We rent motion bases to simulator and ride operators. Units travel by truck, run all day and are set up by people in a hurry. We need a six-axis Stewart motion platform, with six electric legs between a floor base and a moving top.

1. Payload is 500 kg, with its centre over the middle and up to 250 mm above the mounting face. Leg stroke is 200 mm, as our motion files expect.
2. Travel from mid-height, one axis at a time: heave 190 mm in all, surge and sway ±90 mm, roll and pitch ±25°, yaw ±25°.
3. Heave at 300 mm/s and sideways starts of 0.8 g, both with the full payload.
4. Parked, the mounting face is no higher than 750 mm, so our boarding ramps fit.
5. Mass is at most 140 kg without controllers, for our lifting gear.
6. Our payload frames lie flat on the top. They use six M8 bolts on a 354 mm circle (first at 30°) and eight M6 on a 250 mm circle (first at 15°).
7. Our floor frames have six M10 studs: three at 267 mm radius (30°, 150°, 270°) and three at 394 mm (90°, 210°, 330°).
8. Supply is single-phase 220 V on two 20 A circuits. Controllers are bought separately and stand apart; the platform's leads end in plugs.
9. If power fails, the loaded platform holds where it is.
10. It works indoors in dusty halls, at 5 to 40 °C.
11. A failed motor can be changed at the venue with hand tools. One spare leg must fit all six places.
12. We expect 150 units a year, at no more than €9,000 each without controllers.

# The design

## What the payload asks of one leg

The top weighs about 30 kg, so the legs carry 530 kg. Parked, they lean 23.7°, and each carries 530 × 9.81 / (6 × cos 23.7°) = 0.95 kN.

Tilt is harder. At 25° of roll, the balance of the six legs gives about 2.3 kN on the worst leg. I allow the controller 30° and a load centre 300 mm up, as margin. I estimate 3.3 kN there, still to be tested.

A heave of 300 mm/s asks at most 287 mm/s of a leg, near the top of travel, where the legs lean 17°.

## Getting under 750 mm

The lower joints lie on a 732 mm circle and the upper ones on 470 mm, both in pairs. Each leg is 542 mm between joint centres when closed. The mounting face then stands at 653 mm.

| Choice | Taken | Also weighed | Why it loses |
|---|---|---|---|
| Motor | Beside the barrel, with a belt below | In line | A 143 mm motor and 35 mm coupling replace the 52 mm box: leg 668 mm, parked height 788 mm |
| Screw lead | 5 mm | 10 mm | 1.97 kN at rated torque, below the 2.3 kN needed |
| Screw grade | Ground, 4,200 rpm | Rolled, about 3,100 rpm | 258 mm/s, below the 287 needed |
| Base plate | 9.53 mm | 20 mm | Adds 31 kg, which takes the whole past 140 kg |
| Cups on the top | Screwed through doublers | Welded | Puts welds where the plate's stress swings most |

All six cylinders are alike. That makes 900 a year, which helps the price. A spare fits any place as it comes. The lower yoke sits a quarter turn further round on every second leg, so each foot flange has two dowel holes a quarter turn apart; with one hole, the flange would have to be refitted for three of the six places.

## Screw, belt and motor

Motor pulleys of 24 teeth drive screw pulleys of 36, so one motor turn moves the rod 5 × 24/36 = 3.33 mm. Efficiency is 0.9 × 0.97.

| | Needed | Available |
|---|---|---|
| Steady thrust | 2.3 kN; 3.3 kN at my wider limits | 2.39 × 2π × 0.873 / 0.00333 = 3.9 kN |
| Speed | 287 mm/s | 333 mm/s at 6,000 rpm; the screw turns 4,000 |
| Sideways start | About 4.5 N·m at 1 g, estimated | 8.36 N·m for 3 s, or 13.8 kN |
| Hold without power | 3.9 kN | Brake: 3.2 × 2π / 0.00333 = 6.0 kN |

The motor is a stock 750 W servo with an absolute encoder. Three on a circuit make 2.25 kW at rated load, about 10 A at 220 V before losses. Ball screws back-drive, so every motor has a spring-applied brake.

The belt is 25 mm wide. At peak it pulls 8.36 / 0.0191 = 438 N of its 450.

A matched pair of 7201 B bearings takes the screw's thrust. Two acetal keys on the piston run in grooves of the barrel and stop the nut turning. The hollow rod closes over the screw, whose tip runs in an acetal guide. TPU buffers end the stroke, each after 2 mm of air.

## Joints that bend and one that turns

The upper joints may bend 42° and the lower ones 35°, too much for ordinary spherical rod eyes. I use a cardan at each end, with a bought 16 × 46 cross in four needle cups. At peak each cup takes half the thrust, 6.9 of its 7.3 kN.

The keyed rod can't twist in its barrel, so each upper joint also has a swivel on two taper roller bearings. The lower one takes 2.8 times the side force. At peak and full bend that is 2.8 × 13.8 × sin 42° = 26 kN, against 32.5 kN static.

## A top without welds

Each pair of cups is screwed to a 9.53 mm doubler, and nine M5 from below hold the doubler in blind holes. The upper face stays flat for the payload frames. I estimate a stress swing of 150 MPa between the cups at ±30°, still to be measured. Fatigue at the plate's tapped holes has to be worked out too, and the doublers made thicker if it governs.

The pedestals are welded to the base. Each leans 20° toward the centre, so the parked joint bends only 12°.

## Pieces and how 150 units a year shape them

| Pieces | Material | Process | What it asks of the shape |
|---|---|---|---|
| Base plate | S235 | Laser, mill | Flat outline |
| Top plate, doublers | S355 | Laser, mill | Flat outline; the plate's blind holes all from one side |
| Pedestals | S235 | Sawn bar, turned, milled | One mitre |
| Yokes, 3,600 a year | C45 | Drop forging, milled | 5° draft, rounded ears |
| Barrels | 6063-T6 | Extrusion | One constant section |
| Belt boxes, motor plates, bearing blocks, front caps | 6061-T6 | Milling | Two set-ups at most |
| Belt covers | 5052-H32 | Laser | Flat |
| Pistons | 6061-T6 | Turning, milling | Round body with key pockets |
| Rods | C45 | Turned tube, ground, chromed | Same thread at both ends |
| Flanges, stems, collars, rod ends, sleeves, retainers, stop plates, swivel cups | C45 | Turning; cups also milled | Round bodies, with one slanted face on the cups |
| Rod bushes | Phosphor bronze | Turning | Seat and bore in one chucking |
| Wear bands, keys, tip guides | Acetal | Turning, milling | Plain sections |
| Buffers | TPU | Cut from tube | Plain rings |

Only the yoke has enough pieces to pay for a forging die. Motors, ball screws, bearings, crosses, pulleys, belts, seals and fasteners are bought.

## Dust, leads and grease

A wiper cleans each rod. A shaft seal keeps bearing grease off the belt, and an O-ring closes each swivel. The base and top plates are painted.

Each motor has a power and brake lead with a 6-pole plug and an encoder lead with a 9-pole plug. There are no other sensors yet; the legs are zeroed against their lower buffers. An M6 screw earths the base. The ball nut's nipple stands under a plug in the barrel at 118 mm of stroke.

## Building it and changing a motor

1. Weld the pedestals to the base and coat it.
2. Screw each yoke to its mate while a straight driver still reaches, then fit the crosses.
3. Build the screw, nut, piston, rod and bearing block, then add the barrel, motor plate and cap.
4. Fit the belt and motor, then the box with its lower cardan.
5. Screw the cups to the doublers and the doublers to the top, on a stand. Hang the legs from them.
6. Lift the base under the legs. Swing each foot into its socket, its motor turned away from the neighbouring foot, as the second dowel hole also lets it seat a quarter turn wrong. Draw it down with one M12 from below.

To change a motor, take off the payload and prop up the top, because the leg's brake leaves with its motor. Then take out four screws and lift the motor. Its pulley has no rims, so it leaves the belt. A window in the box helps guide the new one in. Afterwards the legs are zeroed again, unloaded. Changing a belt still means taking the box off.

## Check against the brief

| Need | Verdict |
|---|---|
| 500 kg, 200 mm stroke | Thrust met by calculation, 3.9 kN against 2.3; structure to be tested |
| Runs all day, travels by truck | Not shown: the lives of screws, bearings, crosses and belts must be worked out from your motion files, and a parked unit tested for road shocks |
| Heave 190 mm | Met: 213 mm |
| Surge and sway ±90 mm | Met: 120 mm allowed, and ±90 mm uses about 76 to 136 mm of stroke |
| Roll and pitch ±25° | Met: the legs use about 12 to 195 mm of their stroke |
| Yaw ±25° | Met: 30° allowed, and ±25° uses about 78 to 141 mm of stroke |
| 300 mm/s heave | Met by calculation: 349 mm/s at the top of travel, where it is slowest; at 300 mm/s the load takes 0.91 × 0.287 / 0.873 = 0.3 kW of each 750 W motor |
| 0.8 g sideways | To be tested |
| Parked height 750 mm | To be checked with the screw brakes: 653 mm without them, so 97 mm is left |
| 140 kg | Met by estimate at 112 kg, still without the screw brakes, which have 28 kg left; to be weighed with them |
| Payload and floor bolts | Met: six 9 mm holes on 354 mm from 30° and eight 6.6 mm on 250 mm from 15°; below, three 12 mm holes at 267 mm radius and three at 394 mm, at your angles |
| Supply, plugs | Plugs met, except for the screw brakes and their sensors, which still need theirs; the current at peak load is to be tested with the controllers |
| Holds without power | Met by calculation: 6.0 kN against 3.9 |
| Dust, 5 to 40 °C | To be tested |
| Motor change | Missed in part: hand tools change the motor, with the top propped, but can't take off the 500 kg payload first. It must stay on, held by the screw brakes and by props for 530 kg; how to zero the legs under it is still to be settled |
| One spare leg for six places | Met: the two dowel holes in its foot flange suit both turns of the lower yoke |
| €9,000 | Not costed: all pieces, screw brakes included, must be priced before release; served by six equal legs, stock 750 W motors, extruded barrels and laser-cut plates |

Weak spots:

- **Peak thrust is a reserve.** Belt, needle cups and screw bearings all run close to their limits there. The drives must cap the torque at what the sideways test needs: at the estimated 4.5 N·m the belt pulls 4.5 / 0.0191 = 236 N.
- **A broken belt** parts the screw from its brake and drops that leg. Each screw needs its own spring-applied brake, and a sensor that closes it and halts the other five legs when the screw no longer follows its motor; their mass, height and price are to be worked out.
- **Thrust along a cardan pin** ends on a circlip groove with a 21 mm² shoulder. Leaving out the cup's press fit, rated thrust at 42° puts 123 MPa on it, but peak thrust would put 430 MPa. The drives' limit has to fall as the joints bend.
- **A pulling leg** hangs on four M4 screws in the bearing retainer, and mainly on four more in the belt box: 3.93 kN / (4 × 8.78 mm²) = 112 MPa in each set, and 392 at peak. Their preload and fatigue are still to be worked out before release, and more or larger screws fitted if they fall short.
- **No mechanical stop** bars bad mixes of strokes, including a singular pose at 90° of yaw. The controller must refuse them, and a separate safety-rated monitor, bought with the controllers, must cut all six drives and close the brakes past the limits.
- **The buffers** stop a coasting leg, not a motor that keeps pushing at top speed. The monitor must also cut all six drives when a leg nears its end too fast.

Open points, not yet in the model that follows:

- Screw brakes with their sensors, torque cap and monitor hold up its release.
- Props and zeroing under load do too, as a motor must be changed without a hoist.

design.py (build123d, millimetres) builds the pieces and their assembly, and ends with product, the parts list, where each made piece names the folder of its shop programs. Its other words: bodies: what moves as one, the first standing still; joins: how the copies of a body hold; joints: a tree, each at 0 in the pose drawn; loops: pins that close a linkage; couples: gears, screws, belts and cables; cables: drawn only; order: each copy with the way it comes from, and how far; show: about six seconds of the product at work; carries: the load of its use; yearly: how many are made in a year; spec: the ratings, loads, sizes and flows of such a product; drives: what moves each axis; tools: tool points with their payload. Part 1 of 3:

FILE: design.py
"""Six-axis Stewart motion platform: six fold-back servo cylinders on cardan joints, 500 kg, 200 mm stroke."""
import functools
import math

from build123d import *


# ---------------------------------------------------------------- layout
FOOT_OUT, FOOT_GAP, FOOT_Z = 360, 134, 76  # lower crosses: from the centre, within a pair, above the floor
HEAD_OUT, HEAD_GAP, HEAD_DROP = 227, 121, 73  # upper crosses: from the centre, within a pair, below the top plate
PEDESTAL_LEAN, PEDESTAL_SPLAY, PEDESTAL_CLOCK = 20, 3.5, 38  # lean toward the centre, turn in plan, turn of the yoke on it
CUP_LEAN = 15
STEM_TURN = [-122.5, 12.5, -77.5, 57.5, -122.5, 57.5]  # of each swivel in its cup
STROKE, OVERRUN, MID_HEIGHT = 200, 2, 108  # working stroke; air before each buffer; rise of the top at half stroke
EDGE, EDGE_BREAK = 0.5, 0.3  # lead-in chamfer and edge of a painted plate; broken edge of a hole or an anodised box
SLIP = 0.05  # play of a spigot in its seat

# ---------------------------------------------------------------- ratings, and the workspace that pose() and the controller keep to
PAYLOAD, LOAD_HEIGHT, TOP_MASS = 500, 300, 30  # kg, on a stiff frame bolted to all six 9 mm holes; its centre over the plate's middle, at most so high; kg of the top itself
TILT, YAW, SHIFT = 30, 30, 120  # roll and pitch together; turn, a third of the way to the singular 90 degrees; surge and sway together
FOOT_BEND, HEAD_BEND = 35, 42  # whole bend of a lower and an upper cardan, in any direction; the yokes meet at 58
RATED_TORQUE, TOP_RPM, EFFICIENCY = 2.39, 6000, 0.9 * 0.97  # N m; ball screw and belt
PEAK_TORQUE = 8.36  # the motor's own, for 3 s: 13.8 kN on the leg, 438 of the belt's 450 N, 6.9 of a needle cup's 7.3 kN; 1 g sideways with the payload asks 4.5 N m

# metric screws: pitch, clearance hole, counterbore and its depth, head diameter, key; all but the earth screw are set with thread locker
PITCH = {4: 0.7, 5: 0.8, 6: 1.0, 10: 1.0, 12: 1.75, 20: 1.5}
CLEAR = {4: 4.5, 5: 5.5, 6: 6.6, 12: 13.5}
COUNTERBORE = {4: 7.5, 5: 9, 6: 10.5, 12: 20}
SINK = {4: 4.5, 5: 5.2, 6: 6.5}
HEAD = {4: 7, 5: 8.5, 6: 10, 12: 18}
KEY = {4: 3, 5: 4, 6: 5, 10: 5, 12: 10}
SUNK_HEAD = 2.24  # ISO 10642 head, in diameters
BUTTON_HEAD = (7.6, 2.2, 0.3, 4.4)  # ISO 7380 M4: diameter, height, rim, radius of the dome

# ---------------------------------------------------------------- plates
BASE_LONG, BASE_SHORT, BASE_T, BASE_CORNER, BASE_OPENING = 680, 200, 9.53, 25, 296  # 3/8 inch plate
ANCHOR_D, ANCHOR_LONG_R, ANCHOR_SHORT_R = 12, 267, 394
TOP_SIDE, TOP_T, TOP_CORNER, TOP_OPENING = 340, 7.94, 10, 60  # 5/16 inch plate
PAYLOAD_RINGS = [(9, 354, 6, 30), (6.6, 250, 8, 15)]  # hole, circle, count, first angle
DOWEL_D, DOWEL_L, DOWEL_IN_PLATE, PEDESTAL_SPAN = 5, 8, 4, 52  # locate the pedestals for welding
DOWEL_DEPTH = 4.5
DOWEL_SLOT_L, DOWEL_ROOM_D = 6, 5.5  # of two dowels that locate a screwed piece, the second goes into a slot that points at the first; any others have room
EARTH_R, EARTH_ANGLE, LOCK_WASHER = 350, 210, (6.1, 11.8, 1.6)  # M6 earth screw between two pedestals, DIN 127 B
WELD_LEG = 5  # MAG fillet round each pedestal

# a doubler under the top plate ties the two cups of a pair; from the pair's middle, y toward the plate's centre
DOUBLER_T, DOUBLER_CORNER, DOUBLER_HALF = 9.53, 15, [(66, -37), (86, -6), (123, -6), (123, 42), (70, 77)]
DOUBLER_SCREW, DOUBLER_SCREWS_HALF, DOUBLER_SINK = 5, [(0, -27), (112, 5), (112, 33), (75, 58), (28, 65)], 4.2
TOP_THREAD, TOP_DRILLED = 5.9, 7.1  # blind and flat-bottomed, so that the plate's face stays plain
CUP_SCREW, CUP_PCD, CUP_PCD_SHIFT, CUP_THREAD, CUP_SCREW_SUNK = 6, 58, 2, 8.5, 0.3  # the circle is shifted to keep its holes in the middle of the leaning wall
CUP_DOWEL_ANGLE, LONG_DOWEL_L, LONG_DOWEL_DEPTH = 60, 18, 5  # pressed through the doubler, into cup and plate
COLLAR_ROOM = (44, 7)  # recess over each swivel: diameter, depth

# ---------------------------------------------------------------- foot, heights from the lower yoke's flange face
FOOT_FLANGE_T = 8
CONE_D, CONE_H, CONE_ANGLE = 30, 8, 30  # the flange's hub finds its pedestal by this cone
FOOT_SCREW, FOOT_SCREW_Z, FOOT_ACCESS_D = 12, -24, 24  # one screw from below, through a hole in the base
CLOCK_R, CLOCK_HOLE_D, CLOCK_OUT = 23, 7, 3  # a dowel sets the flange's turn to 2.5 degrees, and the swivel takes up the rest

# ---------------------------------------------------------------- cardan joint
FLANGE_D, FLANGE_PCD, FLANGE_SCREW = 62, 52, 5
SPIGOT_D, SPIGOT_H, SPIGOT_LEAD, RECESS_H = 30, 2.5, 0.5, 2.7
YOKE_H, YOKE_SEAT, YOKE_FLANGE, YOKE_SPOT = 30, 5, 5.5, 9.6  # face to pin, under the screw heads, as forged, spot faces
YOKE_BORE = 27  # room for the other yoke's ears at full bend, and for the scatter of their forging
EAR_R, EAR_IN, EAR_OUT, EAR_TIP, EAR_ROOT = 11.5, 16, 27, 24.5, 2.5
EAR_ROUND_IN, EAR_ROUND_OUT = 3, 1.5
EAR_SPOT_D, EAR_SPOT_X, EAR_LEAD = 19, 25.3, 0.4  # spot face and chamfer, on which a cup starts square
FORGE_DRAFT = 5
CUP_D, CUP_PRESS, CUP_L, CROSS_SPAN = 16, 0.03, 9, 46  # cross kit 16 x 46; the press comes off the ear's bore
TRUNNION_D, TRUNNION_END, CROSS_ARM_D, CROSS_ARM_END, CROSS_HUB_D, CROSS_HUB_T = 9, 20.5, 11, 12.5, 16, 12  # each trunnion runs in 17 needles of 2 x 6.3
CROSS_PLAY, CUP_SEAL_GAP = 0.2, 0.3  # end play between two cups, more than cross, cups, circlips and grooves scatter; air between seal and shoulder
CLIP_GROOVE_D, CLIP_GROOVE_W, CLIP_T, CLIP_B, CLIP_LUG, CLIP_GAP, CLIP_HOLE = 16.8, 1.1, 1, 2, 3.8, 4.2, 1.7  # DIN 472 16 x 1

# ---------------------------------------------------------------- swivel, heights from the stem's flange face
SWIVEL_D, SWIVEL_CHAMFER, SKIRT_D, SKIRT_Z = 72, 3, 62.5, 1
SWIVEL_BEARING, TAPER_OUTER_W, TAPER_RACE = (25, 42, 12), 9, (19.9, 18)  # 32905 above, which takes 17 of its 21 kN at peak thrust and full bend; width and raceway radii of its outer ring
LOWER_BEARING, LOWER_OUTER_W, LOWER_RACE = (25, 47, 15), 11.5, (22, 18.7)  # 32005 below, which then takes 26 of its 32.5 kN
STEM_FLANGE_T, STEM_SHOULDER_D, SWIVEL_BEARING_Z, SWIVEL_FLOOR_Z, SWIVEL_RIB_D = 6.5, 30, 7, 8, 37
SHIM = (25, 35, 2)  # DIN 988, between the inner rings, picked to preload the pair
O_RING, O_RING_Z, O_RING_GROOVE_W = (60, 1.5), 3.5, 2
COLLAR_D, COLLAR_T, COLLAR_RIM, COLLAR_FLAT_D, COLLAR_PCD = 30, 3.6, 1.8, 16, 12
COLLAR_THREAD_D, COLLAR_PLUG_L, STEM_THREAD, STEM_SHORT = 20, 10, 12, 0.5

# ---------------------------------------------------------------- cylinder, heights from the top of the belt box
BOX_W, BOX_INNER, BOX_OUTER, BOX_CORNER, BOX_H, PLATE_T = 80, 40, 126, 2, 52, 12
BOX_FLOOR, BOX_ROOM = 10, 62
CENTRES = 84.5
BOX_SCREWS_DOWN = [(x, y) for x in (-35, 38.5) for y in (-35, 35)]
BOX_SCREWS_UP, BOX_SCREW_SINK, BOX_THREAD = [(121, -19), (121, 19)], 18, 10
BOX_DOWELS = [(10, -35.5), (10, 35.5)]
WINDOW_X, WINDOW, COVER_SEAT, COVER_DEPTH = 73, (56, 48, 10), (78, 56, 14), 4  # to see the belt and gauge its tension: length, width, corner
COVER_T, COVER_PLAY, COVER_SPAN = 1.52, 0.4, 67
TENSION = (-2, 1)  # travel of the motor in its slots
NUT_POCKET = (15.6, 10.2, 6.5, 2.5)  # length, width, depth, corner
BARREL_W, BARREL_CORNER, BARREL_L, BORE = 64, 7, 338, 50
BARREL_LEAD = 0.8
TIE_SQUARE, TIE_PORT, TIE_THREAD = 46.5, 5, 16  # ISO 15552, 50 bore
SLOT_AT, SLOT_STEP, SLOT_MOUTH, SLOT_W, SLOT_LIP, SLOT_DEPTH = 13.5, (8.4, 0.8), 5, 6.6, 2.2, 5.5  # sensor slots in three faces
LINE_AT, LINE_W, LINE_DEPTH = 20.5, 1.4, 0.7  # fine grooves in the fourth
KEYWAY_W, KEYWAY_R = 8.3, 28.4
VENT_Z, VENT_CAP_D, VENT_CAP_T, GREASE_Z = 43, 20, 2.5, 185
GREASE_PLUG_D, GREASE_PLUG_T = 12, 1.5
PORT_D, PORT_L = 10, 6  # both ports M10 x 1; cap and plug seat on their heads, 1 short of the bore
BLOCK_H, BLOCK_CORNER = 16, 5
BLOCK_PILOT_D, BLOCK_PILOT_H, BLOCK_LIP_D, BLOCK_SPIGOT_Z = 36, 4, 27, 28
BARREL_PLAY = 0.3  # of spigots and wear band in the drawn bore
SCREW_BEARING, SCREW_BEARING_Z = (12, 32, 10), 6  # 7201 B, a matched DB pair: clamping its rings face to face gives the light preload that is ground into them
NIP = 0.3  # air that lets the retainer clamp two rings that are each up to 0.12 narrow
SEAL, SEAL_SEAT_H = (18, 30, 7), 7.3  # DIN 3760 A, in fluoro rubber for the screw's top speed; keeps the grease off the belt
RETAINER_D, RETAINER_T, RETAINER_PCD, RETAINER_THREAD, RETAINER_BOSS_D, RETAINER_BOSS_H = 49.5, 5, 39.5, 9, 22.5, 3
SLEEVE_D, SLEEVE_L, LOCKNUT_D, LOCKNUT_AF, LOCKNUT_H = 18, 10, 22, 19, 8  # one sleeve is the thrust collar, the other the seal's track
# buffers of polyurethane, 90 Shore A (30 to 50 MPa), stretched onto boss and rod; they stop a leg that coasts in at top speed
LOWER_BUFFER = (22, 38, 20)  # takes 45 J of drive and falling load in 7 to 9 mm, and then fills 80% of its room at most
UPPER_BUFFER = (37, 44, 30)  # takes the drive's 30 J in 9 to 12 mm, and has room to bulge for 14
STOP_PLATE_T, SCREW_WAY_D = 7, 19  # the plate hides the nut's screw heads from the buffer; bore of plate and retainer
CAP_T, CAP_CORNER, CAP_BORE = 12, 5, 42
BUSH_L, BUSH_COLLAR_D, BUSH_COLLAR_T, BUSH_GROOVES, BUSH_GROOVE = 20, 53, 5, (10,), (3, 0.8)
WIPER_D, WIPER_T, WIPER_H, WIPER_GRIP = 46, 5, 6.5, (0.4, 0.15)  # DH 38 x 46 x 5 / 6.5; squeeze of its lip on the rod and of its rim in the cap
ROD_D, ROD_PLAY, ROD_L, ROD_AF, ROD_FLAT_L = 38, 0.1, 287, 34, 12
ROD_BORE, ROD_THREAD_D, ROD_THREAD_L, ROD_RELIEF_D, FINE = 25.4, 28, 23.5, 28.5, 1.5  # both ends drawn to their shoulder with thread locker
ROD_END_D, ROD_END_H, PIN_HOLE, PIN_HOLE_PCD = 32, 2, (3, 5), 21  # collar; holes for a pin spanner
PLUG_L, RELIEF_W, STUD_D, STUD_L = 23, 3, 16, 23  # rod end M16 x 1.5 as in ISO 15552; its nut seats on the collar and bridges the relief; nut and flange are set with thread locker
JAM_NUT_AF, JAM_NUT_H, ROD_FLANGE_T = 24, 8, 13
PISTON_D, PISTON_HEAD, PISTON_L, PISTON_BORE, PISTON_THREAD = 49, 35, 48, 18, 10  # above its head it is as thin as the rod, and carries the upper buffer
PISTON_VENT_D, PISTON_VENT_Z, PISTON_RELIEF_D, PISTON_RELIEF_L = 4, 29, 30, 15  # let the hollow rod breathe past the ball nut into the barrel
BAND_D, BAND_BORE, BAND_L, BAND_PLAY = BORE - BARREL_PLAY, 46, 10, 0.2
GUIDE_KEY, GUIDE_KEY_Z, GUIDE_KEY_R, GUIDE_KEY_PRESS = (20, 8, 6.3), 23.5, 21.5, 0.06  # length, width, height; middle; floor of its pocket
TIP_GUIDE_D, TIP_GUIDE_L, TIP_D, TIP_L, TIP_GROOVE_Z = 25.1, 9, 10, 12, 9.1
TIP_GROOVE_D, TIP_CLIP_B, TIP_CLIP_LUG, TIP_CLIP_GAP, TIP_CLIP_HOLE = 9.6, 1.8, 3.3, 2.4, 1.5  # DIN 471 10 x 1

# ball screw 16 x 5 with a DIN 69051 nut; it is ground, as a rolled one is too slow for the motor's top speed
SCREW_D, LEAD, SCREW_L, JOURNAL_L, LOCK_THREAD_L, DRIVE_D, DRIVE_L = 16, 5, 323, 49, 11, 10, 28
NUT_D, NUT_L, NUT_FLANGE_D, NUT_FLANGE_T, NUT_FLATS, NUT_PCD = 28, 50, 48, 10, 40, 38
NUT_ANGLES = [0, 45, 135, 180, 225, 315]
NIPPLE_D, NIPPLE_L, NIPPLE_AF, NIPPLE_H, GREASE_WAY_D = 6, 5.5, 7, 3, 2  # DIN 3405 A in the nut's flat; it stands under the grease plug at 118 mm of stroke

# belt drive HTD 5M, 1.5 to 1
MOTOR_TEETH, SCREW_TEETH, BELT_TEETH = 24, 36, 64
BELT_PITCH, BELT_W, BELT_BACK, BELT_LAND = 5, 25, 1.17, 0.57
BELT_TOOTH = [(0.6, 1.9), (1.3, 1.2), (1.7, 0)]
PULLEY_L, PULLEY_RIM_D, PULLEY_RIM_T, PULLEY_GROOVE, PULLEY_Z = 28, 60, 1, (3.6, 2.16), -41
SCREW_KEY, MOTOR_KEY, SET_SCREW = (25, 3, 1.8, 1.4), (20, 6, 3.5, 2.8), (5, 6)  # DIN 6885 length, width, depth in shaft and hub
KEY_TOP = -14.5  # upper end of both keys

# servo motor, 80 frame, 750 W, with holding brake
MOTOR_W, MOTOR_CORNER, MOTOR_PCD, MOTOR_PAD, MOTOR_SHIELD, MOTOR_BODY, MOTOR_L = 80, 5, 90, 9, 14, 112, 143
MOTOR_CHAMFER, MOTOR_FLUTE, COVER_SCALLOP, COVER_SCREW_R = 14, 6.2, 4.5, 36.5
SIDE_FLUTE_R, SIDE_FLUTE_AT, SIDE_FLUTE_DEPTH, COVER_EDGE = 5, 24.5, 2, 0.6  # a flute on each side of a corner leaves two ribs there; broken edge of the rear cover
ENCODER_OUTLET, POWER_OUTLET = (22, 21, 6.5, 132.5), (26, 24, 7, 92)  # width, height, stand-out, middle
MOTOR_PILOT_D, MOTOR_PILOT_H, SHAFT_D, SHAFT_L = 70, 3, 19, 35
STATOR_D, STATOR_BORE, STATOR_Z, STATOR_L, WINDING = 70, 46, 23, 40, 8  # the air gap bears 18 kPa at rated torque and 64 at peak
BRAKE_D, BRAKE_BORE, BRAKE_Z, BRAKE_DISC_D, BRAKE_DISC_Z, BRAKE_DISC_T, BRAKE_GAP = 68, 24, 72, 56, 76, 4, 0.1
FRONT_BEARING, REAR_BEARING = (20, 47, 14), (15, 35, 11)  # 6204, 6202

# flying leads, in the cylinder's frame: each winds round its motor, passes between motor and barrel (the first power lead passes outside the barrel instead), and ends in a plug
LEAD_D = 5.5
POWER_PLUG, ENCODER_PLUG = (14, 10, 16), (20, 15, 14)  # width, height, length
HOOD_WALL, HOOD_L, HOOD_NECK, CLAMP_T, SMALL_HEAD = 1.5, 24, 8, 9, (4, 1.2)
GAP = (BARREL_W / 2 + CENTRES - MOTOR_W / 2) / 2
ENCODER_LOOP = [(141, 4, 86), (134, -23, 58), (98, -55, 52), (53, -48, 60), (GAP, -10, 60)]
POWER_LOOP = [(137, -5, 45), (116, -46, 24), (72, -58, 20), (44, -40, 23), (GAP, -6, 28)]
ENCODER_LEADS = [  # the last point is where the plug points
    ENCODER_LOOP + [(GAP, 28, 54), (42, 56, 78), (40, 44, 112), (GAP, 10, 146), (42, -26, 158), (44, -68, 146), (50, -102, 108), (65, -125, 67)],
    ENCODER_LOOP + [(GAP, 22, 50), (60, 52, 16), (92, 56, -8), (128, 46, -34), (146, 8, -58), (146, -36, -75), (146, -82, -82)],
    ENCODER_LOOP + [(GAP, 22, 62), (56, 52, 58), (82, 58, 50), (120, 58, 35)],
    ENCODER_LOOP + [(GAP, 22, 58), (46, 52, 34), (52, 56, 0), (52, 56, -40)],
    ENCODER_LOOP + [(GAP, 22, 62), (56, 52, 58), (85, 56, 50), (120, 56, 35)],
    [(146, 2, 90), (164, -12, 58), (144, -46, 48)] + ENCODER_LOOP[2:] + [(GAP, 22, 56), (22, 52, 28), (30, 56, -15), (38, 56, -38), (54, 56, -83)]]
POWER_LEADS = [
    POWER_LOOP[:3] + [(35, -52, 26), (5, -46, 36), (-40, -44, 50)],
    POWER_LOOP + [(40, 24, 28), (60, 64, 12), (92, 68, -2), (122, 65, -28), (142, 56, -58), (152, 41, -81), (170, 14, -112)],
    POWER_LOOP + [(GAP, 24, 32), (22, 52, 56), (-8, 58, 78), (-38, 60, 70), (-70, 60, 40)],
    POWER_LOOP + [(GAP, 24, 30), (18, 52, 26), (0, 56, 0), (-4, 56, -40)],
    POWER_LOOP + [(GAP, 24, 32), (14, 52, 46), (-22, 56, 38), (-24, 60, 0), (15, 60, -14), (65, 55, -14), (115, 52, -2), (155, 52, 10)],
    POWER_LOOP + [(GAP, 26, 22), (10, 54, 10), (-20, 56, -14), (-35, 56, -55)]]

# ---------------------------------------------------------------- heights that follow
CAP_Z = BLOCK_H + BARREL_L
SHOULDER_Z = SCREW_BEARING_Z + 2 * SCREW_BEARING[2] + SLEEVE_L
LOWER_BUFFER_Z = BLOCK_SPIGOT_Z + RETAINER_T
STOP_PLATE_Z = LOWER_BUFFER_Z + LOWER_BUFFER[2] + OVERRUN
NUT_Z = STOP_PLATE_Z + STOP_PLATE_T
PISTON_Z = NUT_Z + NUT_FLANGE_T
ROD_Z = PISTON_Z + PISTON_L
BUSH_Z = CAP_Z + BUSH_COLLAR_T - BUSH_L
ROD_END_Z = ROD_Z + ROD_L
ROD_FLANGE_Z = ROD_END_Z + ROD_END_H + JAM_NUT_H
LEG_L = YOKE_H + BOX_H + ROD_FLANGE_Z + ROD_FLANGE_T + YOKE_H
SHIM_Z = SWIVEL_BEARING_Z + LOWER_BEARING[2]
COLLAR_Z = SHIM_Z + SHIM[2] + SWIVEL_BEARING[2]
PEDESTAL_L = (FOOT_Z - BASE_T) / math.cos(math.radians(PEDESTAL_LEAN)) - YOKE_H
SWIVEL_L = (HEAD_DROP - DOUBLER_T) / math.cos(math.radians(CUP_LEAN)) - YOKE_H
LOW = (Align.CENTER, Align.CENTER, Align.MIN)
X, Y, Z = Vector(1, 0, 0), Vector(0, 1, 0), Vector(0, 0, 1)


def ring(d, count, first=0):
    """Points on a circle."""
    return [(d / 2 * math.cos(math.radians(a)), d / 2 * math.sin(math.radians(a))) for a in (first + 360 / count * k for k in range(count))]


def mirrored(points):
    """The points, and back along their images across x = 0."""
    return points + [(-x, y) for x, y in points[::-1] if x]


TIES = [(i * TIE_SQUARE / 2, j * TIE_SQUARE / 2) for i, j in ((1, 1), (-1, 1), (-1, -1), (1, -1))]
FLANGE_HOLES = ring(FLANGE_PCD, 4, 45)
FOOT_HOLES = ring(FLANGE_PCD, 4, 45 + PEDESTAL_CLOCK)
CLOCK_PIN = ring(2 * CLOCK_R, 1, PEDESTAL_CLOCK)
CLOCK_HOLES = ring(2 * CLOCK_R, 4, PEDESTAL_CLOCK - 90)[:2]  # one for each turn of the lower yoke, so that a leg fits all six pedestals
COLLAR_HOLES = ring(COLLAR_PCD, 2)
COVER_HOLES = ring(COVER_SPAN, 2)
RETAINER_HOLES = ring(RETAINER_PCD, 4)
MOTOR_HOLES = ring(MOTOR_PCD, 4, 45)
NUT_HOLES = [ring(NUT_PCD, 1, a)[0] for a in NUT_ANGLES]
PIN_HOLES = ring(PIN_HOLE_PCD, 2)
PEDESTAL_DOWELS = ring(PEDESTAL_SPAN, 2)
CUP_HOLES = [(x + CUP_PCD_SHIFT, y) for x, y in ring(CUP_PCD, 6, 30)]
CUP_DOWELS = [(x + CUP_PCD_SHIFT, side * y) for x, y in ring(CUP_PCD, 1, CUP_DOWEL_ANGLE) for side in (-1, 1)]
CUP_AT = HEAD_GAP / 2 - (HEAD_DROP - DOUBLER_T) * math.tan(math.radians(CUP_LEAN))
DOUBLER_SEATS, DOUBLER_CUP_HOLES, DOUBLER_DOWELS = (mirrored([(CUP_AT + x, y) for x, y in points]) for points in ([(CUP_PCD_SHIFT, 0)], CUP_HOLES, CUP_DOWELS))
DOUBLER_CORNERS, DOUBLER_HOLES = mirrored(DOUBLER_HALF), mirrored(DOUBLER_SCREWS_HALF)
DOUBLER_BOLT_D, DOUBLER_BOLT = PAYLOAD_RINGS[0][0], (0, HEAD_OUT - PAYLOAD_RINGS[0][1] / 2)  # one payload bolt goes through each doubler
DOUBLERS = [Rot(0, 0, 120 * k) * Pos(0, -HEAD_OUT) for k in range(3)]
ANCHORS = ring(2 * ANCHOR_LONG_R, 3, -90) + ring(2 * ANCHOR_SHORT_R, 3, 90)
EARTH = ring(2 * EARTH_R, 1, EARTH_ANGLE)
BASE_CORNERS = [tuple(Vector(side * BASE_LONG / 2, -(BASE_LONG + 2 * BASE_SHORT) / math.sqrt(12)).rotate(Axis.Z, 120 * k))[:2] for k in range(3) for side in (-1, 1)]
PEDESTAL_FOOT = Pos(0, 0, -PEDESTAL_L) * Rot(0, PEDESTAL_LEAN, 0)  # the slanted face, z into the pedestal
CUP_ROOF = Pos(0, 0, SWIVEL_L) * Rot(0, CUP_LEAN, 0)  # the slanted face, z out of the cup


class Leg:
    """The frames of one leg, from its pedestal to its swivel cup."""

    def __init__(self, index):
        self.index, self.number = index, index + 1
        turn, side = Rot(0, 0, 120 * (index // 2)), index % 2 * 2 - 1
        pair = turn * Rot(0, 0, side * 60 - 90)
        self.foot = (pair * Pos(FOOT_OUT, -side * FOOT_GAP / 2, FOOT_Z)).position
        above = (turn * Pos(side * HEAD_GAP / 2, -HEAD_OUT, FOOT_Z)).position
        self.head = above + Z * math.sqrt(LEG_L**2 - (above - self.foot).length ** 2)
        self.way = (self.head - self.foot).normalized()
        self.pedestal = Pos(self.foot) * pair * Rot(0, 0, -side * PEDESTAL_SPLAY) * Rot(0, -PEDESTAL_LEAN, 0) * Pos(0, 0, -YOKE_H)
        self.foot_yoke = self.pedestal * Rot(0, 0, PEDESTAL_CLOCK + 90 * (side < 0))
        outward = self.way.cross(along(self.foot_yoke, X)).normalized()
        outward *= math.copysign(1, outward.dot(self.foot))
        self.box_yoke = Plane(self.foot + self.way * YOKE_H, outward, -self.way).location
        self.cylinder = Plane(self.foot + self.way * (YOKE_H + BOX_H), outward, self.way).location
        self.cup = Pos(self.head) * turn * Rot(0, 0, 90 - side * 90) * Rot(0, -CUP_LEAN, 0) * Pos(0, 0, YOKE_H)
        self.stem = self.cup * Rot(0, 0, STEM_TURN[index])
        self.stem_yoke = self.stem * Rot(180, 0, 0)
        self.rod_yoke = Plane(self.head - self.way * YOKE_H, along(self.stem, X).cross(self.way), self.way).location


def along(frame, direction):
    """A direction of that frame, in the product's coordinates."""
    return (frame * Pos(direction)).position - frame.position


LEGS = [Leg(k) for k in range(6)]
TOP_Z = LEGS[0].head.Z + HEAD_DROP
BASE_DOWELS = [tuple((leg.pedestal * PEDESTAL_FOOT * Pos(p)).position)[:2] for leg in LEGS for p in PEDESTAL_DOWELS]
TOP_DOWELS, TOP_DOWEL_ROOMS, TOP_DOWEL_SLOTS, TOP_TAPS = ([tuple((frame * Pos(p)).position)[:2] for frame in DOUBLERS for p in points]
                                                          for points in (DOUBLER_DOWELS[:1], DOUBLER_DOWELS[1:3], DOUBLER_DOWELS[3:], DOUBLER_HOLES))
FOOT_ACCESS = [tuple((leg.pedestal * Pos(0, 0, -PEDESTAL_L - BASE_T / 2 / math.cos(math.radians(PEDESTAL_LEAN)))).position)[:2] for leg in LEGS]


# ---------------------------------------------------------------- features
def chamfered(points):
    """A turned outline (radius, height), with a chamfer at each corner that has a third number."""
    out = []
    for k, (r, z, *size) in enumerate(points):
        if not size:
            out.append((r, z))
        for other in (points[k - 1], points[(k + 1) % len(points)]) if size else ():
            part = size[0] / math.hypot(other[0] - r, other[1] - z)
            out.append((r + (other[0] - r) * part, z + (other[1] - z) * part))
    return out


def half_section(points):
    with BuildSketch() as sketch:
        Polygon(*chamfered(points), align=None)
    return Plane.XZ * sketch.sketch


def drilled(d, depth, thread=None):
    """A blind hole down from z = 0 with the drill's point; a tapped one is drilled three pitches past its thread."""
    r = (d - PITCH[d]) / 2 if thread else d / 2
    bottom = depth + 3 * PITCH[d] if thread else depth
    points = [(0, 0), (d / 2, 0), (d / 2, -depth), *([(r, -depth), (r, -bottom)] if thread else []), (0, -bottom - r * math.tan(math.radians(20)))]
    return Solid.revolve(Face(Wire.make_polygon([(x, 0, z) for x, z in points])), 360, Axis.Z)


def dowel_slot(point, first, depth):
    """A blind slot down from z = 0, milled from a drilled hole at that point; it points at the first dowel."""
    slot = Plane((*point, 0), Vector(first) - Vector(point), Z) * SlotOverall(DOWEL_SLOT_L, DOWEL_D).face()
    return Solid.extrude(slot, -Z * depth) + Pos(point) * drilled(DOWEL_D - 0.2, depth)


def at(points, z):
    return [(x, y, z) for x, y in points]


def spigot(z, way):
    """Outline of the spigot that centres a cardan flange, from its root to its tip."""
    r = (SPIGOT_D - SLIP) / 2
    return [(r, z), (r, z + way * (SPIGOT_H - SPIGOT_LEAD)), (r - SPIGOT_LEAD, z + way * SPIGOT_H)]


def relief(d):
    """Radius of the run-out groove behind a fine thread."""
    return d / 2 - 0.8 * FINE


# ---------------------------------------------------------------- plates and their seats
def make_base_plate():
    with BuildPart() as plate:
        with BuildSketch() as outline:
            Polygon(*BASE_CORNERS, align=None)
            fillet(outline.vertices(), BASE_CORNER)
            Circle(BASE_OPENING / 2, mode=Mode.SUBTRACT)
        extrude(amount=BASE_T)
        chamfer(plate.edges().filter_by(Plane.XY), EDGE)
        with Locations(*ANCHORS):
            Hole(ANCHOR_D / 2)
        with Locations(*FOOT_ACCESS):
            Hole(FOOT_ACCESS_D / 2)
        with Locations(*at(BASE_DOWELS, BASE_T)):
            add(drilled(DOWEL_D, DOWEL_DEPTH), mode=Mode.SUBTRACT)
        with Locations(*EARTH):
            Hole(6 / 2)
    return plate.part


def make_top_plate():
    slots = [dowel_slot(point, first, LONG_DOWEL_DEPTH).mirror(Plane.XY) for point, first in zip(TOP_DOWEL_SLOTS, TOP_DOWELS)]
    with BuildPart() as plate:
        with BuildSketch() as outline:
            RegularPolygon(TOP_SIDE, 6)
            fillet(outline.vertices(), TOP_CORNER)
            Circle(TOP_OPENING / 2, mode=Mode.SUBTRACT)
        extrude(amount=TOP_T)
        chamfer(plate.edges().filter_by(Plane.XY), EDGE)
        for d, circle, count, first in PAYLOAD_RINGS:
            with PolarLocations(circle / 2, count, first), Locations(Pos(0, 0, TOP_T), Rot(180, 0, 0)):
                CounterSinkHole(d / 2, d / 2 + EDGE_BREAK, counter_sink_angle=90)
        for d, points in ((DOWEL_D, TOP_DOWELS), (DOWEL_ROOM_D, TOP_DOWEL_ROOMS)):
            with Locations(*points):
                add(drilled(d, LONG_DOWEL_DEPTH), rotation=(180, 0, 0), mode=Mode.SUBTRACT)
        add(slots, mode=Mode.SUBTRACT)
        with Locations(*TOP_TAPS):
            Cylinder((DOUBLER_SCREW - PITCH[DOUBLER_SCREW]) / 2, TOP_DRILLED, align=LOW, mode=Mode.SUBTRACT)
            Cylinder(DOUBLER_SCREW / 2, TOP_THREAD, align=LOW, mode=Mode.SUBTRACT)
    return plate.part


CUP_SINK_R = SUNK_HEAD * CUP_SCREW / 2 + CUP_SCREW_SUNK


def make_doubler():
    with BuildPart() as doubler:
        with BuildSketch() as outline:
            Polygon(*DOUBLER_CORNERS, align=None)
            fillet(outline.vertices(), DOUBLER_CORNER)
        extrude(amount=DOUBLER_T)
        chamfer(doubler.edges().filter_by(Plane.XY), EDGE)
        with Locations(*DOUBLER_SEATS):
            Cylinder(COLLAR_ROOM[0] / 2, COLLAR_ROOM[1], align=LOW, mode=Mode.SUBTRACT)
        with Locations(*at(DOUBLER_CUP_HOLES, DOUBLER_T)):
            CounterSinkHole(CLEAR[CUP_SCREW] / 2, CUP_SINK_R, counter_sink_angle=90)
        with Locations(*[Pos(p) * Rot(180, 0, 0) for p in DOUBLER_HOLES]):
            CounterBoreHole(CLEAR[DOUBLER_SCREW] / 2, COUNTERBORE[DOUBLER_SCREW] / 2, DOUBLER_SINK)
        with Locations(*DOUBLER_DOWELS):
            Hole(DOWEL_D / 2)
        with Locations(DOUBLER_BOLT):
            Hole(DOUBLER_BOLT_D / 2)
    return doubler.part


def cone(depth, play=0):
    """Outline of the foot's cone, from its small end up to the pedestal's top."""
    r = (CONE_D - play) / 2
    return [(r - depth * math.tan(math.radians(CONE_ANGLE)), -FOOT_FLANGE_T - depth), (r, -FOOT_FLANGE_T)]


PEDESTAL_BLANK = PEDESTAL_L + FLANGE_D / 2 * math.tan(math.radians(PEDESTAL_LEAN)) + 1
SOCKET_Z = -FOOT_FLANGE_T - CONE_H - EDGE
PEDESTAL = [(COUNTERBORE[FOOT_SCREW] / 2, -PEDESTAL_BLANK), (FLANGE_D / 2, -PEDESTAL_BLANK), (FLANGE_D / 2, -FOOT_FLANGE_T, EDGE), *cone(CONE_H + EDGE)[::-1],
            (CLEAR[FOOT_SCREW] / 2, SOCKET_Z), (CLEAR[FOOT_SCREW] / 2, FOOT_SCREW_Z), (COUNTERBORE[FOOT_SCREW] / 2, FOOT_SCREW_Z)]
CLOCK_DEPTH = DOWEL_L - CLOCK_OUT + EDGE


def make_pedestal():
    with BuildPart() as pedestal:
        revolve(half_section(PEDESTAL), Axis.Z)
        split(bisect_by=Plane(PEDESTAL_FOOT), keep=Keep.TOP)
        with Locations(*at(CLOCK_PIN, -FOOT_FLANGE_T)):
            add(drilled(DOWEL_D, CLOCK_DEPTH), mode=Mode.SUBTRACT)
        with Locations(PEDESTAL_FOOT), Locations(*PEDESTAL_DOWELS):
            add(drilled(DOWEL_D, DOWEL_DEPTH), rotation=(180, 0, 0), mode=Mode.SUBTRACT)
    return pedestal.part


def make_weld_bead():
    lean, r = math.radians(PEDESTAL_LEAN), FLANGE_D / 2
    with BuildPart() as bead:  # a slightly convex fillet; the plate's top is z = 0
        for z, out in ((0, WELD_LEG), (0.6 * WELD_LEG, 0.6 * WELD_LEG), (WELD_LEG, 0.1 * WELD_LEG)):
            with BuildSketch(Plane.XY.offset(z)):
                with Locations((-z * math.tan(lean), 0)):
                    Ellipse(r / math.cos(lean) + out, r + out)
        loft()
        Cylinder(r, 2 * FLANGE_D, rotation=(0, -PEDESTAL_LEAN, 0), mode=Mode.SUBTRACT)
    return bead.part


FOOT_FLANGE = [(FOOT_SCREW / 2, -FOOT_FLANGE_T - CONE_H), *cone(CONE_H, 2 * SLIP), (FLANGE_D / 2, -FOOT_FLANGE_T, EDGE), (FLANGE_D / 2, 0, EDGE), *spigot(0, 1), (FOOT_SCREW / 2, SPIGOT_H)]


def make_foot_flange():
    with BuildPart() as flange:
        revolve(half_section(FOOT_FLANGE), Axis.Z)
        with Locations(*FOOT_HOLES):
            Hole(FLANGE_SCREW / 2)
        with Locations(*CLOCK_HOLES):
            Hole(CLOCK_HOLE_D / 2)
    return flange.part


SWIVEL_BLANK = SWIVEL_L + SWIVEL_D / 2 * math.tan(math.radians(CUP_LEAN)) + 1
RIB_TOP, SWIVEL_SEAT_R, LOWER_SEAT_R = SHIM_Z + SHIM[2], SWIVEL_BEARING[1] / 2, LOWER_BEARING[1] / 2
SWIVEL_SEAT_TOP = RIB_TOP + TAPER_OUTER_W
SWIVEL_CUP = [(SKIRT_D / 2, SKIRT_Z, EDGE), (SWIVEL_D / 2, SKIRT_Z, SWIVEL_CHAMFER), (SWIVEL_D / 2, SWIVEL_BLANK), (SWIVEL_SEAT_R + EDGE, SWIVEL_BLANK), (SWIVEL_SEAT_R + EDGE, SWIVEL_SEAT_TOP + 3 * EDGE),
              (SWIVEL_SEAT_R, SWIVEL_SEAT_TOP + EDGE), (SWIVEL_SEAT_R, RIB_TOP), (SWIVEL_RIB_D / 2, RIB_TOP), (SWIVEL_RIB_D / 2, SHIM_Z), (LOWER_SEAT_R, SHIM_Z), (LOWER_SEAT_R, SWIVEL_FLOOR_Z, EDGE),
              (SKIRT_D / 2, SWIVEL_FLOOR_Z)]


def make_swivel_cup():
    slot = dowel_slot(CUP_DOWELS[1], CUP_DOWELS[0], LONG_DOWEL_DEPTH)
    with BuildPart() as cup:
        revolve(half_section(SWIVEL_CUP), Axis.Z)
        split(bisect_by=Plane(CUP_ROOF), keep=Keep.BOTTOM)
        with Locations(CUP_ROOF):
            with Locations(*CUP_HOLES):
                add(drilled(CUP_SCREW, CUP_THREAD, thread=True), mode=Mode.SUBTRACT)
            with Locations(CUP_DOWELS[0]):
                add(drilled(DOWEL_D, LONG_DOWEL_DEPTH), mode=Mode.SUBTRACT)
            add(slot, mode=Mode.SUBTRACT)
    return cup.part


# ---------------------------------------------------------------- swivel
STEM_TOP, O_RING_GROOVE = COLLAR_Z - STEM_SHORT, (O_RING_Z - O_RING_GROOVE_W / 2, O_RING_Z + O_RING_GROOVE_W / 2)
STEM = [(0, -SPIGOT_H), *spigot(0, -1)[::-1], (FLANGE_D / 2, 0, EDGE), (FLANGE_D / 2, O_RING_GROOVE[0]), (O_RING[0] / 2, O_RING_GROOVE[0]), (O_RING[0] / 2, O_RING_GROOVE[1]), (FLANGE_D / 2, O_RING_GROOVE[1]),
        (FLANGE_D / 2, STEM_FLANGE_T, EDGE), (STEM_SHOULDER_D / 2, STEM_FLANGE_T), (STEM_SHOULDER_D / 2, SWIVEL_BEARING_Z), (SWIVEL_BEARING[0] / 2, SWIVEL_BEARING_Z), (SWIVEL_BEARING[0] / 2, STEM_TOP, EDGE), (0, STEM_TOP)]


def make_swivel_stem():
    with BuildPart() as stem:
        revolve(half_section(STEM), Axis.Z)
        with Locations((0, 0, STEM_TOP)):
            add(drilled(COLLAR_THREAD_D, STEM_THREAD, thread=True), mode=Mode.SUBTRACT)
        with Locations(*FLANGE_HOLES):
            Hole(FLANGE_SCREW / 2)
    return stem.part


COLLAR = [(0, -COLLAR_PLUG_L), (COLLAR_THREAD_D / 2, -COLLAR_PLUG_L, 1.2), (COLLAR_THREAD_D / 2, -RELIEF_W), (relief(COLLAR_THREAD_D), -RELIEF_W), (relief(COLLAR_THREAD_D), 0),
          (COLLAR_D / 2, 0, 0.3), (COLLAR_D / 2, COLLAR_RIM), (COLLAR_FLAT_D / 2, COLLAR_T), (0, COLLAR_T)]


def make_swivel_collar():
    with BuildPart() as collar:  # its own thread draws it onto the inner rings; the cone clears the slanted floor of the doubler's recess
        revolve(half_section(COLLAR), Axis.Z)
        with Locations(*at(COLLAR_HOLES, COLLAR_T)):
            add(drilled(*PIN_HOLE), mode=Mode.SUBTRACT)
    return collar.part


# ---------------------------------------------------------------- cardan joint
@functools.cache
def yoke_ears():
    """The two ears as forged, with roots that reach into the flange."""
    lean, root = math.tan(math.radians(FORGE_DRAFT)), YOKE_FLANGE - 1
    rise, top = YOKE_H - root, YOKE_H + EAR_R
    flank = Vector(EAR_R, 0).rotate(Axis.Z, FORGE_DRAFT) + Vector(0, YOKE_H)
    foot = flank.X + lean * (flank.Y - root)
    with BuildPart() as ears:
        with BuildSketch(Plane.XZ):
            with BuildLine():
                side = Line((EAR_OUT + lean * rise, root), (EAR_OUT, YOKE_H))
                TangentArc(side @ 1, (EAR_TIP, top + 1), tangent=side % 1)
                Polyline((EAR_TIP, top + 1), (0, top + 1), (0, root), side @ 0)
            make_face()
        revolve(axis=Axis.Z)
        with BuildSketch(Plane.YZ):
            with BuildLine():
                Polyline((-flank.X, flank.Y), (-foot, root), (foot, root), flank)
                ThreePointArc(flank, (0, top), (-flank.X, flank.Y))
            make_face()
        extrude(amount=FLANGE_D, both=True, mode=Mode.INTERSECT)
        with BuildSketch(Plane.XZ):
            Polygon(*[(side * (EAR_IN + lean * (z - YOKE_H)), z) for side, z in ((1, 0), (1, top + 1), (-1, top + 1), (-1, 0))], align=None)
        extrude(amount=FLANGE_D, both=True, mode=Mode.SUBTRACT)
        fillet([e for e in ears.edges() if e.center().Z > root + 1 and all(abs(v.X) < EAR_IN + 2 for v in e.vertices())], EAR_ROUND_IN)
        fillet([e for e in ears.edges() if all(abs(v.X) > EAR_IN + 2 * EAR_ROUND_IN for v in e.vertices()) and min(e.bounding_box().size.Y, e.bounding_box().size.Z) > 1], EAR_ROUND_OUT)
    return ears.part


def yoke_forging():
    """Flange and ears, before holes and seats."""
    with BuildPart() as forging:
        Cylinder(FLANGE_D / 2 + EAR_ROOT, YOKE_FLANGE, align=LOW)
        add(yoke_ears())
        roots = forging.faces().filter_by(Plane.XY).sort_by(Axis.Z)[1].inner_wires().edges()
        fillet(roots, EAR_ROOT)
        Cylinder(FLANGE_D / 2, 2 * YOKE_H, align=LOW, mode=Mode.INTERSECT)  # the blends run out at the rim
    return forging.part


EAR_BORE, GROOVE_X = CUP_D - CUP_PRESS, CROSS_SPAN / 2 + CLIP_T  # the circlips lie on the grooves' outer flanks, which are cut in one set-up
EAR_SEAT = [(0, 0), (EAR_BORE / 2, 0), (EAR_BORE / 2, GROOVE_X - CLIP_GROOVE_W), (CLIP_GROOVE_D / 2, GROOVE_X - CLIP_GROOVE_W), (CLIP_GROOVE_D / 2, GROOVE_X), (EAR_BORE / 2, GROOVE_X),
            (EAR_BORE / 2, EAR_SPOT_X, EAR_LEAD), (EAR_SPOT_D / 2, EAR_SPOT_X), (EAR_SPOT_D / 2, FLANGE_D / 2), (0, FLANGE_D / 2)]


def make_yoke():
    with BuildPart() as yoke:
        add(yoke_forging())
        Cylinder(SPIGOT_D / 2, RECESS_H, align=LOW, mode=Mode.SUBTRACT)
        chamfer(yoke.faces().sort_by(Axis.Z)[0].edges(), EDGE)
        with BuildSketch(Plane.XY.offset(YOKE_SEAT)):  # spot faces, open to the rim
            with PolarLocations(FLANGE_PCD / 2 + YOKE_SPOT / 2, 4, 45):
                SlotCenterToCenter(YOKE_SPOT, YOKE_SPOT)
        extrude(amount=YOKE_H, mode=Mode.SUBTRACT)
        with Locations(*FLANGE_HOLES):
            Hole(CLEAR[FLANGE_SCREW] / 2)
        Cylinder(YOKE_BORE / 2, YOKE_FLANGE + EAR_ROOT, align=LOW, mode=Mode.SUBTRACT)
        for side in (-1, 1):
            revolve(Pos(0, 0, YOKE_H) * Rot(0, side * 90, 0) * half_section(EAR_SEAT), Axis((0, 0, YOKE_H), X), mode=Mode.SUBTRACT)
    return yoke.part


def make_cross():
    r, arm = TRUNNION_D / 2 - 0.01, CROSS_ARM_D / 2
    half = [(0, 0), (arm, 0), (arm, CROSS_ARM_END, 0.3), (r, CROSS_ARM_END), (r, TRUNNION_END, 0.8), (0, TRUNNION_END)]
    with BuildPart() as arm:
        revolve(half_section(half), Axis.Z)
    with BuildPart() as cross:
        Sphere(CROSS_HUB_D / 2, rotation=(0, 0, 45))
        Cylinder(CROSS_HUB_D, CROSS_HUB_T, mode=Mode.INTERSECT)
        with PolarLocations(0, 4):
            add(arm.part, rotation=(0, 90, 0))
    return cross.part


def make_needle_cup():
    depth, seal = CROSS_SPAN / 2 - TRUNNION_END - CROSS_PLAY / 2, CROSS_SPAN / 2 - CROSS_ARM_END - CUP_SEAL_GAP
    r = CUP_D / 2
    with BuildPart() as cup:  # closed end on z = 0; cup, needles and lip seal as one solid
        revolve(half_section([(0, 0), (r, 0, 0.3), (r, CUP_L, EDGE), (r - 1.5, CUP_L), (r - 2, seal), (TRUNNION_D / 2, seal), (TRUNNION_D / 2, depth), (0, depth)]), Axis.Z)
    return cup.part


def make_circlip():
    outer = CLIP_GROOVE_D / 2
    reach, across = outer - CLIP_LUG + CLIP_HOLE, CLIP_GAP / 2 + CLIP_HOLE
    turn = math.asin(across / reach)
    with BuildPart() as clip:
        with BuildSketch():
            Circle(outer + CLIP_B)
            with Locations((0, -0.2 * CLIP_B)):
                Circle(outer - 0.8 * CLIP_B, mode=Mode.SUBTRACT)
            with Locations(Rot(0, 0, math.degrees(turn)) * Pos(-CLIP_GAP / 4, -outer)):
                Rectangle(2 * CLIP_HOLE + CLIP_GAP / 2, 2 * CLIP_LUG)
            mirror(about=Plane.YZ)
            Circle(outer, mode=Mode.INTERSECT)
            Rectangle(CLIP_GAP, 2 * outer, align=(Align.CENTER, Align.MAX), mode=Mode.SUBTRACT)
            with Locations(*[(side * across, -reach * math.cos(turn)) for side in (-1, 1)]):
                Circle(CLIP_HOLE / 2, mode=Mode.SUBTRACT)
        extrude(amount=CLIP_T)
    return clip.part


# ---------------------------------------------------------------- belt box
BOX_MIDDLE, BOX_L = (BOX_OUTER - BOX_INNER) / 2, BOX_OUTER + BOX_INNER
TUB_H = BOX_H - PLATE_T
MOTOR_SLOT_X, MOTOR_TRAVEL = CENTRES + sum(TENSION) / 2, TENSION[1] - TENSION[0]
MOTOR_SLOTS = [(MOTOR_SLOT_X + x, y) for x, y in MOTOR_HOLES]

def make_belt_box():
    slot = dowel_slot(BOX_DOWELS[1], BOX_DOWELS[0], DOWEL_DEPTH)
    with BuildPart() as box:
        with BuildSketch():
            with Locations((BOX_MIDDLE, 0)):
                RectangleRounded(BOX_L, BOX_W, BOX_CORNER)
        extrude(amount=TUB_H)
        revolve(half_section([(0, 0), *spigot(0, -1), (0, -SPIGOT_H)]), Axis.Z)
        with BuildSketch(Plane.XY.offset(BOX_FLOOR)):
            with Locations((CENTRES / 2, 0)):
                SlotCenterToCenter(CENTRES, BOX_ROOM)
        extrude(amount=TUB_H, mode=Mode.SUBTRACT)
        for size, depth in ((COVER_SEAT, COVER_DEPTH), (WINDOW, BOX_FLOOR)):
            with BuildSketch():
                with Locations((WINDOW_X, 0)):
                    RectangleRounded(*size)
            extrude(amount=depth, mode=Mode.SUBTRACT)
        rims = [e for e in box.edges().filter_by(Plane.XY) if round(e.center().Z) in (0, TUB_H) and math.hypot(e.center().X, e.center().Y) > SPIGOT_D / 2]
        chamfer(rims, EDGE_BREAK)
        with Locations((WINDOW_X, 0)), Locations(*COVER_HOLES):
            Cylinder(4 / 2, BOX_FLOOR, align=LOW, mode=Mode.SUBTRACT)
        with Locations(*FLANGE_HOLES):
            Cylinder(FLANGE_SCREW / 2, BOX_FLOOR, align=LOW, mode=Mode.SUBTRACT)
        with Locations(*at(BOX_SCREWS_DOWN, TUB_H)):
            add(drilled(4, BOX_THREAD, thread=True), mode=Mode.SUBTRACT)
        with Locations((0, 0, TUB_H)):
            with Locations(BOX_DOWELS[0]):
                add(drilled(DOWEL_D, DOWEL_DEPTH), mode=Mode.SUBTRACT)
            add(slot, mode=Mode.SUBTRACT)
        with Locations(Rot(180, 0, 0)), Locations(*BOX_SCREWS_UP):
            CounterBoreHole(CLEAR[4] / 2, COUNTERBORE[4] / 2, BOX_SCREW_SINK)
    return box.part


COVER = (COVER_SEAT[0] - 2 * COVER_PLAY, COVER_SEAT[1] - 2 * COVER_PLAY, COVER_SEAT[2] - COVER_PLAY)


def make_belt_cover():
    with BuildPart() as cover:
        with BuildSketch():
            RectangleRounded(*COVER)
            with Locations(*COVER_HOLES):
                Circle(CLEAR[4] / 2, mode=Mode.SUBTRACT)
        extrude(amount=COVER_T)
    return cover.part


def make_motor_plate():
    with BuildPart() as plate:
        with BuildSketch():
            with Locations((BOX_MIDDLE, 0)):
                RectangleRounded(BOX_L, BOX_W, BOX_CORNER)
            Circle(BLOCK_PILOT_D / 2, mode=Mode.SUBTRACT)
            with Locations((MOTOR_SLOT_X, 0)):
                SlotCenterToCenter(MOTOR_TRAVEL, MOTOR_PILOT_D + 2 * SLIP, mode=Mode.SUBTRACT)
        extrude(amount=PLATE_T)
        chamfer(plate.faces().sort_by(Axis.Z)[-1].inner_wires().edges(), EDGE)
        with BuildSketch():
            with Locations(*MOTOR_SLOTS):
                SlotCenterToCenter(MOTOR_TRAVEL, CLEAR[6])
        extrude(amount=PLATE_T, mode=Mode.SUBTRACT)
        with BuildSketch():  # pockets that keep the motor's nuts from turning
            with Locations(*MOTOR_SLOTS):
                RectangleRounded(NUT_POCKET[0], NUT_POCKET[1], NUT_POCKET[3])
        extrude(amount=NUT_POCKET[2], mode=Mode.SUBTRACT)
        with Locations(*at(BOX_SCREWS_DOWN, PLATE_T)):
            CounterBoreHole(CLEAR[4] / 2, COUNTERBORE[4] / 2, SINK[4])
        with Locations(Rot(180, 0, 0)):
            with Locations(*TIES):
                CounterBoreHole(CLEAR[6] / 2, COUNTERBORE[6] / 2, SINK[6])
            with Locations(*BOX_SCREWS_UP):
                Hole(4 / 2)
            with Locations(*BOX_DOWELS):
                add(drilled(DOWEL_D, DOWEL_DEPTH), mode=Mode.SUBTRACT)
    return plate.part


# ---------------------------------------------------------------- cylinder
BLOCK_TOP, SEAL_SEAT_Z = BLOCK_SPIGOT_Z - NIP, SEAL_SEAT_H - BLOCK_PILOT_H
BLOCK_CORE = [(SEAL[1] / 2, -BLOCK_PILOT_H, EDGE), ((BLOCK_PILOT_D - SLIP) / 2, -BLOCK_PILOT_H, EDGE), ((BLOCK_PILOT_D - SLIP) / 2, BLOCK_H), ((BORE - BARREL_PLAY) / 2, BLOCK_H),
              ((BORE - BARREL_PLAY) / 2, BLOCK_TOP, EDGE), (SCREW_BEARING[1] / 2, BLOCK_TOP, EDGE), (SCREW_BEARING[1] / 2, SCREW_BEARING_Z), (BLOCK_LIP_D / 2, SCREW_BEARING_Z),
              (BLOCK_LIP_D / 2, SEAL_SEAT_Z), (SEAL[1] / 2, SEAL_SEAT_Z)]


def make_bearing_block():
    with BuildPart() as block:
        with BuildSketch():
            RectangleRounded(BARREL_W, BARREL_W, BLOCK_CORNER)
            Circle(SCREW_BEARING[1] / 2 + 1, mode=Mode.SUBTRACT)
            with Locations(*TIES):
                Circle(CLEAR[6] / 2, mode=Mode.SUBTRACT)
        extrude(amount=BLOCK_H)
        revolve(half_section(BLOCK_CORE), Axis.Z)
        with Locations(*at(RETAINER_HOLES, BLOCK_TOP)):
            add(drilled(4, RETAINER_THREAD, thread=True), mode=Mode.SUBTRACT)
    return block.part


RETAINER_PILOT_H = BLOCK_SPIGOT_Z - SHOULDER_Z + SLEEVE_L
RETAINER = [(BLOCK_LIP_D / 2, -RETAINER_PILOT_H), (SCREW_BEARING[1] / 2 - SLIP, -RETAINER_PILOT_H, 0.3), (SCREW_BEARING[1] / 2 - SLIP, 0), (RETAINER_D / 2, 0, 0.3), (RETAINER_D / 2, RETAINER_T, 0.3),
            (RETAINER_BOSS_D / 2, RETAINER_T), (RETAINER_BOSS_D / 2, RETAINER_T + RETAINER_BOSS_H, EDGE), (SCREW_WAY_D / 2, RETAINER_T + RETAINER_BOSS_H), (SCREW_WAY_D / 2, 0, EDGE), (BLOCK_LIP_D / 2, 0)]


def make_bearing_retainer():
    with BuildPart() as retainer:
        revolve(half_section(RETAINER), Axis.Z)
        with Locations(*at(RETAINER_HOLES, RETAINER_T)):
            CounterSinkHole(CLEAR[4] / 2, SUNK_HEAD * 4 / 2, counter_sink_angle=90)
    return retainer.part


def tube(bore, d, length, edge=0.3):
    """Outline of a plain sleeve."""
    return [(bore / 2, 0, edge), (d / 2, 0, edge), (d / 2, length, edge), (bore / 2, length, edge)]


SLEEVE = tube(SCREW_BEARING[0] + 0.03, SLEEVE_D, SLEEVE_L)
STOP_PLATE = tube(SCREW_WAY_D, PISTON_D, STOP_PLATE_T)
BAND = [(BAND_BORE / 2, 0), (BAND_D / 2, 0), (BAND_D / 2, BAND_L - BAND_PLAY, 0.3), (BAND_BORE / 2, BAND_L - BAND_PLAY, 0.3)]


def make_spacer_sleeve():
    with BuildPart() as sleeve:
        revolve(half_section(SLEEVE), Axis.Z)
    return sleeve.part


def make_wear_band():
    with BuildPart() as band:
        revolve(half_section(BAND), Axis.Z)
    return band.part


def make_stop_plate():
    with BuildPart() as plate:
        revolve(half_section(STOP_PLATE), Axis.Z)
        with Locations(*[Pos(p) * Rot(180, 0, 0) for p in NUT_HOLES]):
            CounterBoreHole(CLEAR[5] / 2, COUNTERBORE[5] / 2, SINK[5])
    return plate.part


def flat_ring(bore, d, thickness):
    with BuildPart() as pad:
        with BuildSketch():
            Circle(d / 2)
            Circle(bore / 2, mode=Mode.SUBTRACT)
        extrude(amount=thickness)
    return pad.part


def make_lower_buffer():
    return flat_ring(*LOWER_BUFFER)


def make_upper_buffer():
    return flat_ring(*UPPER_BUFFER)


@functools.cache
def barrel_profile():
    """The extruded section; the motor stands at +x, and the ports are in the plain face at +y."""
    face = BARREL_W / 2
    with BuildSketch() as slot:
        Rectangle(2 * SLOT_STEP[1], SLOT_STEP[0])
        Rectangle(2 * SLOT_DEPTH, SLOT_MOUTH)
        with Locations((-(SLOT_LIP + SLOT_DEPTH) / 2, 0)):
            RectangleRounded(SLOT_DEPTH - SLOT_LIP, SLOT_W, 0.7)
    with BuildSketch() as profile:
        RectangleRounded(BARREL_W, BARREL_W, BARREL_CORNER)
        Circle(BORE / 2, mode=Mode.SUBTRACT)
        RectangleRounded(2 * KEYWAY_R, KEYWAY_W, 0.4, mode=Mode.SUBTRACT)
        with Locations(*TIES):
            Circle(TIE_PORT / 2, mode=Mode.SUBTRACT)
        with Locations(*[Rot(0, 0, turn) * Pos(face, side * SLOT_AT) for turn in (0, 180, 270) for side in (-1, 1)]):
            add(slot.sketch, mode=Mode.SUBTRACT)
        with Locations((-LINE_AT, face), (LINE_AT, face)):
            Rectangle(LINE_W, 2 * LINE_DEPTH, mode=Mode.SUBTRACT)
    return profile.sketch


BARREL_PORTS = [(0, 0, z - BLOCK_H) for z in (VENT_Z, GREASE_Z)]


def make_barrel():
    with BuildPart() as barrel:
        extrude(barrel_profile(), amount=BARREL_L, dir=Z)
        with Locations(Location(), Pos(0, 0, BARREL_L) * Rot(180, 0, 0)):  # lead-ins for band, keys and spigots
            Cone(BORE / 2 + BARREL_LEAD, BORE / 2 - BARREL_LEAD, 2 * BARREL_LEAD, align=LOW, mode=Mode.SUBTRACT)
        with Locations(*at(TIES, 0), *at(TIES, BARREL_L - TIE_THREAD)):
            Cylinder(6 / 2, TIE_THREAD, align=LOW, mode=Mode.SUBTRACT)
        with Locations(*BARREL_PORTS):
            Cylinder(PORT_D / 2, BARREL_W, rotation=(-90, 0, 0), align=LOW, mode=Mode.SUBTRACT)
    return barrel.part


CAP_ROOM = [(0, 0), (BUSH_COLLAR_D / 2 + EDGE, 0), (BUSH_COLLAR_D / 2, EDGE), (BUSH_COLLAR_D / 2, BUSH_COLLAR_T), (WIPER_D / 2 + EDGE, BUSH_COLLAR_T), (WIPER_D / 2, BUSH_COLLAR_T + EDGE),
            (WIPER_D / 2, BUSH_COLLAR_T + WIPER_T), (CAP_BORE / 2, BUSH_COLLAR_T + WIPER_T), (CAP_BORE / 2, CAP_T), (0, CAP_T)]


def make_front_cap():
    with BuildPart() as cap:
        with BuildSketch():
            RectangleRounded(BARREL_W, BARREL_W, CAP_CORNER)
        extrude(amount=CAP_T)
        revolve(half_section(CAP_ROOM), Axis.Z, mode=Mode.SUBTRACT)
        chamfer(cap.faces().sort_by(Axis.Z)[-1].edges(), EDGE)
        with Locations(*at(TIES, CAP_T)):
            CounterBoreHole(CLEAR[6] / 2, COUNTERBORE[6] / 2, SINK[6])
    return cap.part


BUSH = [(ROD_D / 2, 0, EDGE), ((BORE - BARREL_PLAY) / 2, 0, EDGE), ((BORE - BARREL_PLAY) / 2, BUSH_L - BUSH_COLLAR_T), ((BUSH_COLLAR_D - SLIP) / 2, BUSH_L - BUSH_COLLAR_T),
        ((BUSH_COLLAR_D - SLIP) / 2, BUSH_L, EDGE), (ROD_D / 2, BUSH_L, EDGE)]


def make_rod_bush():
    with BuildPart() as bush:
        revolve(half_section(BUSH), Axis.Z)
        with Locations(*[(0, 0, z) for z in BUSH_GROOVES]):
            Cylinder(ROD_D / 2 + BUSH_GROOVE[1], BUSH_GROOVE[0], mode=Mode.SUBTRACT)
    return bush.part


ROD_R = (ROD_D - ROD_PLAY) / 2
PISTON_SOCKET = NUT_L - NUT_FLANGE_T + 1
PISTON_RELIEF_Z = PISTON_SOCKET - EDGE - PISTON_RELIEF_L
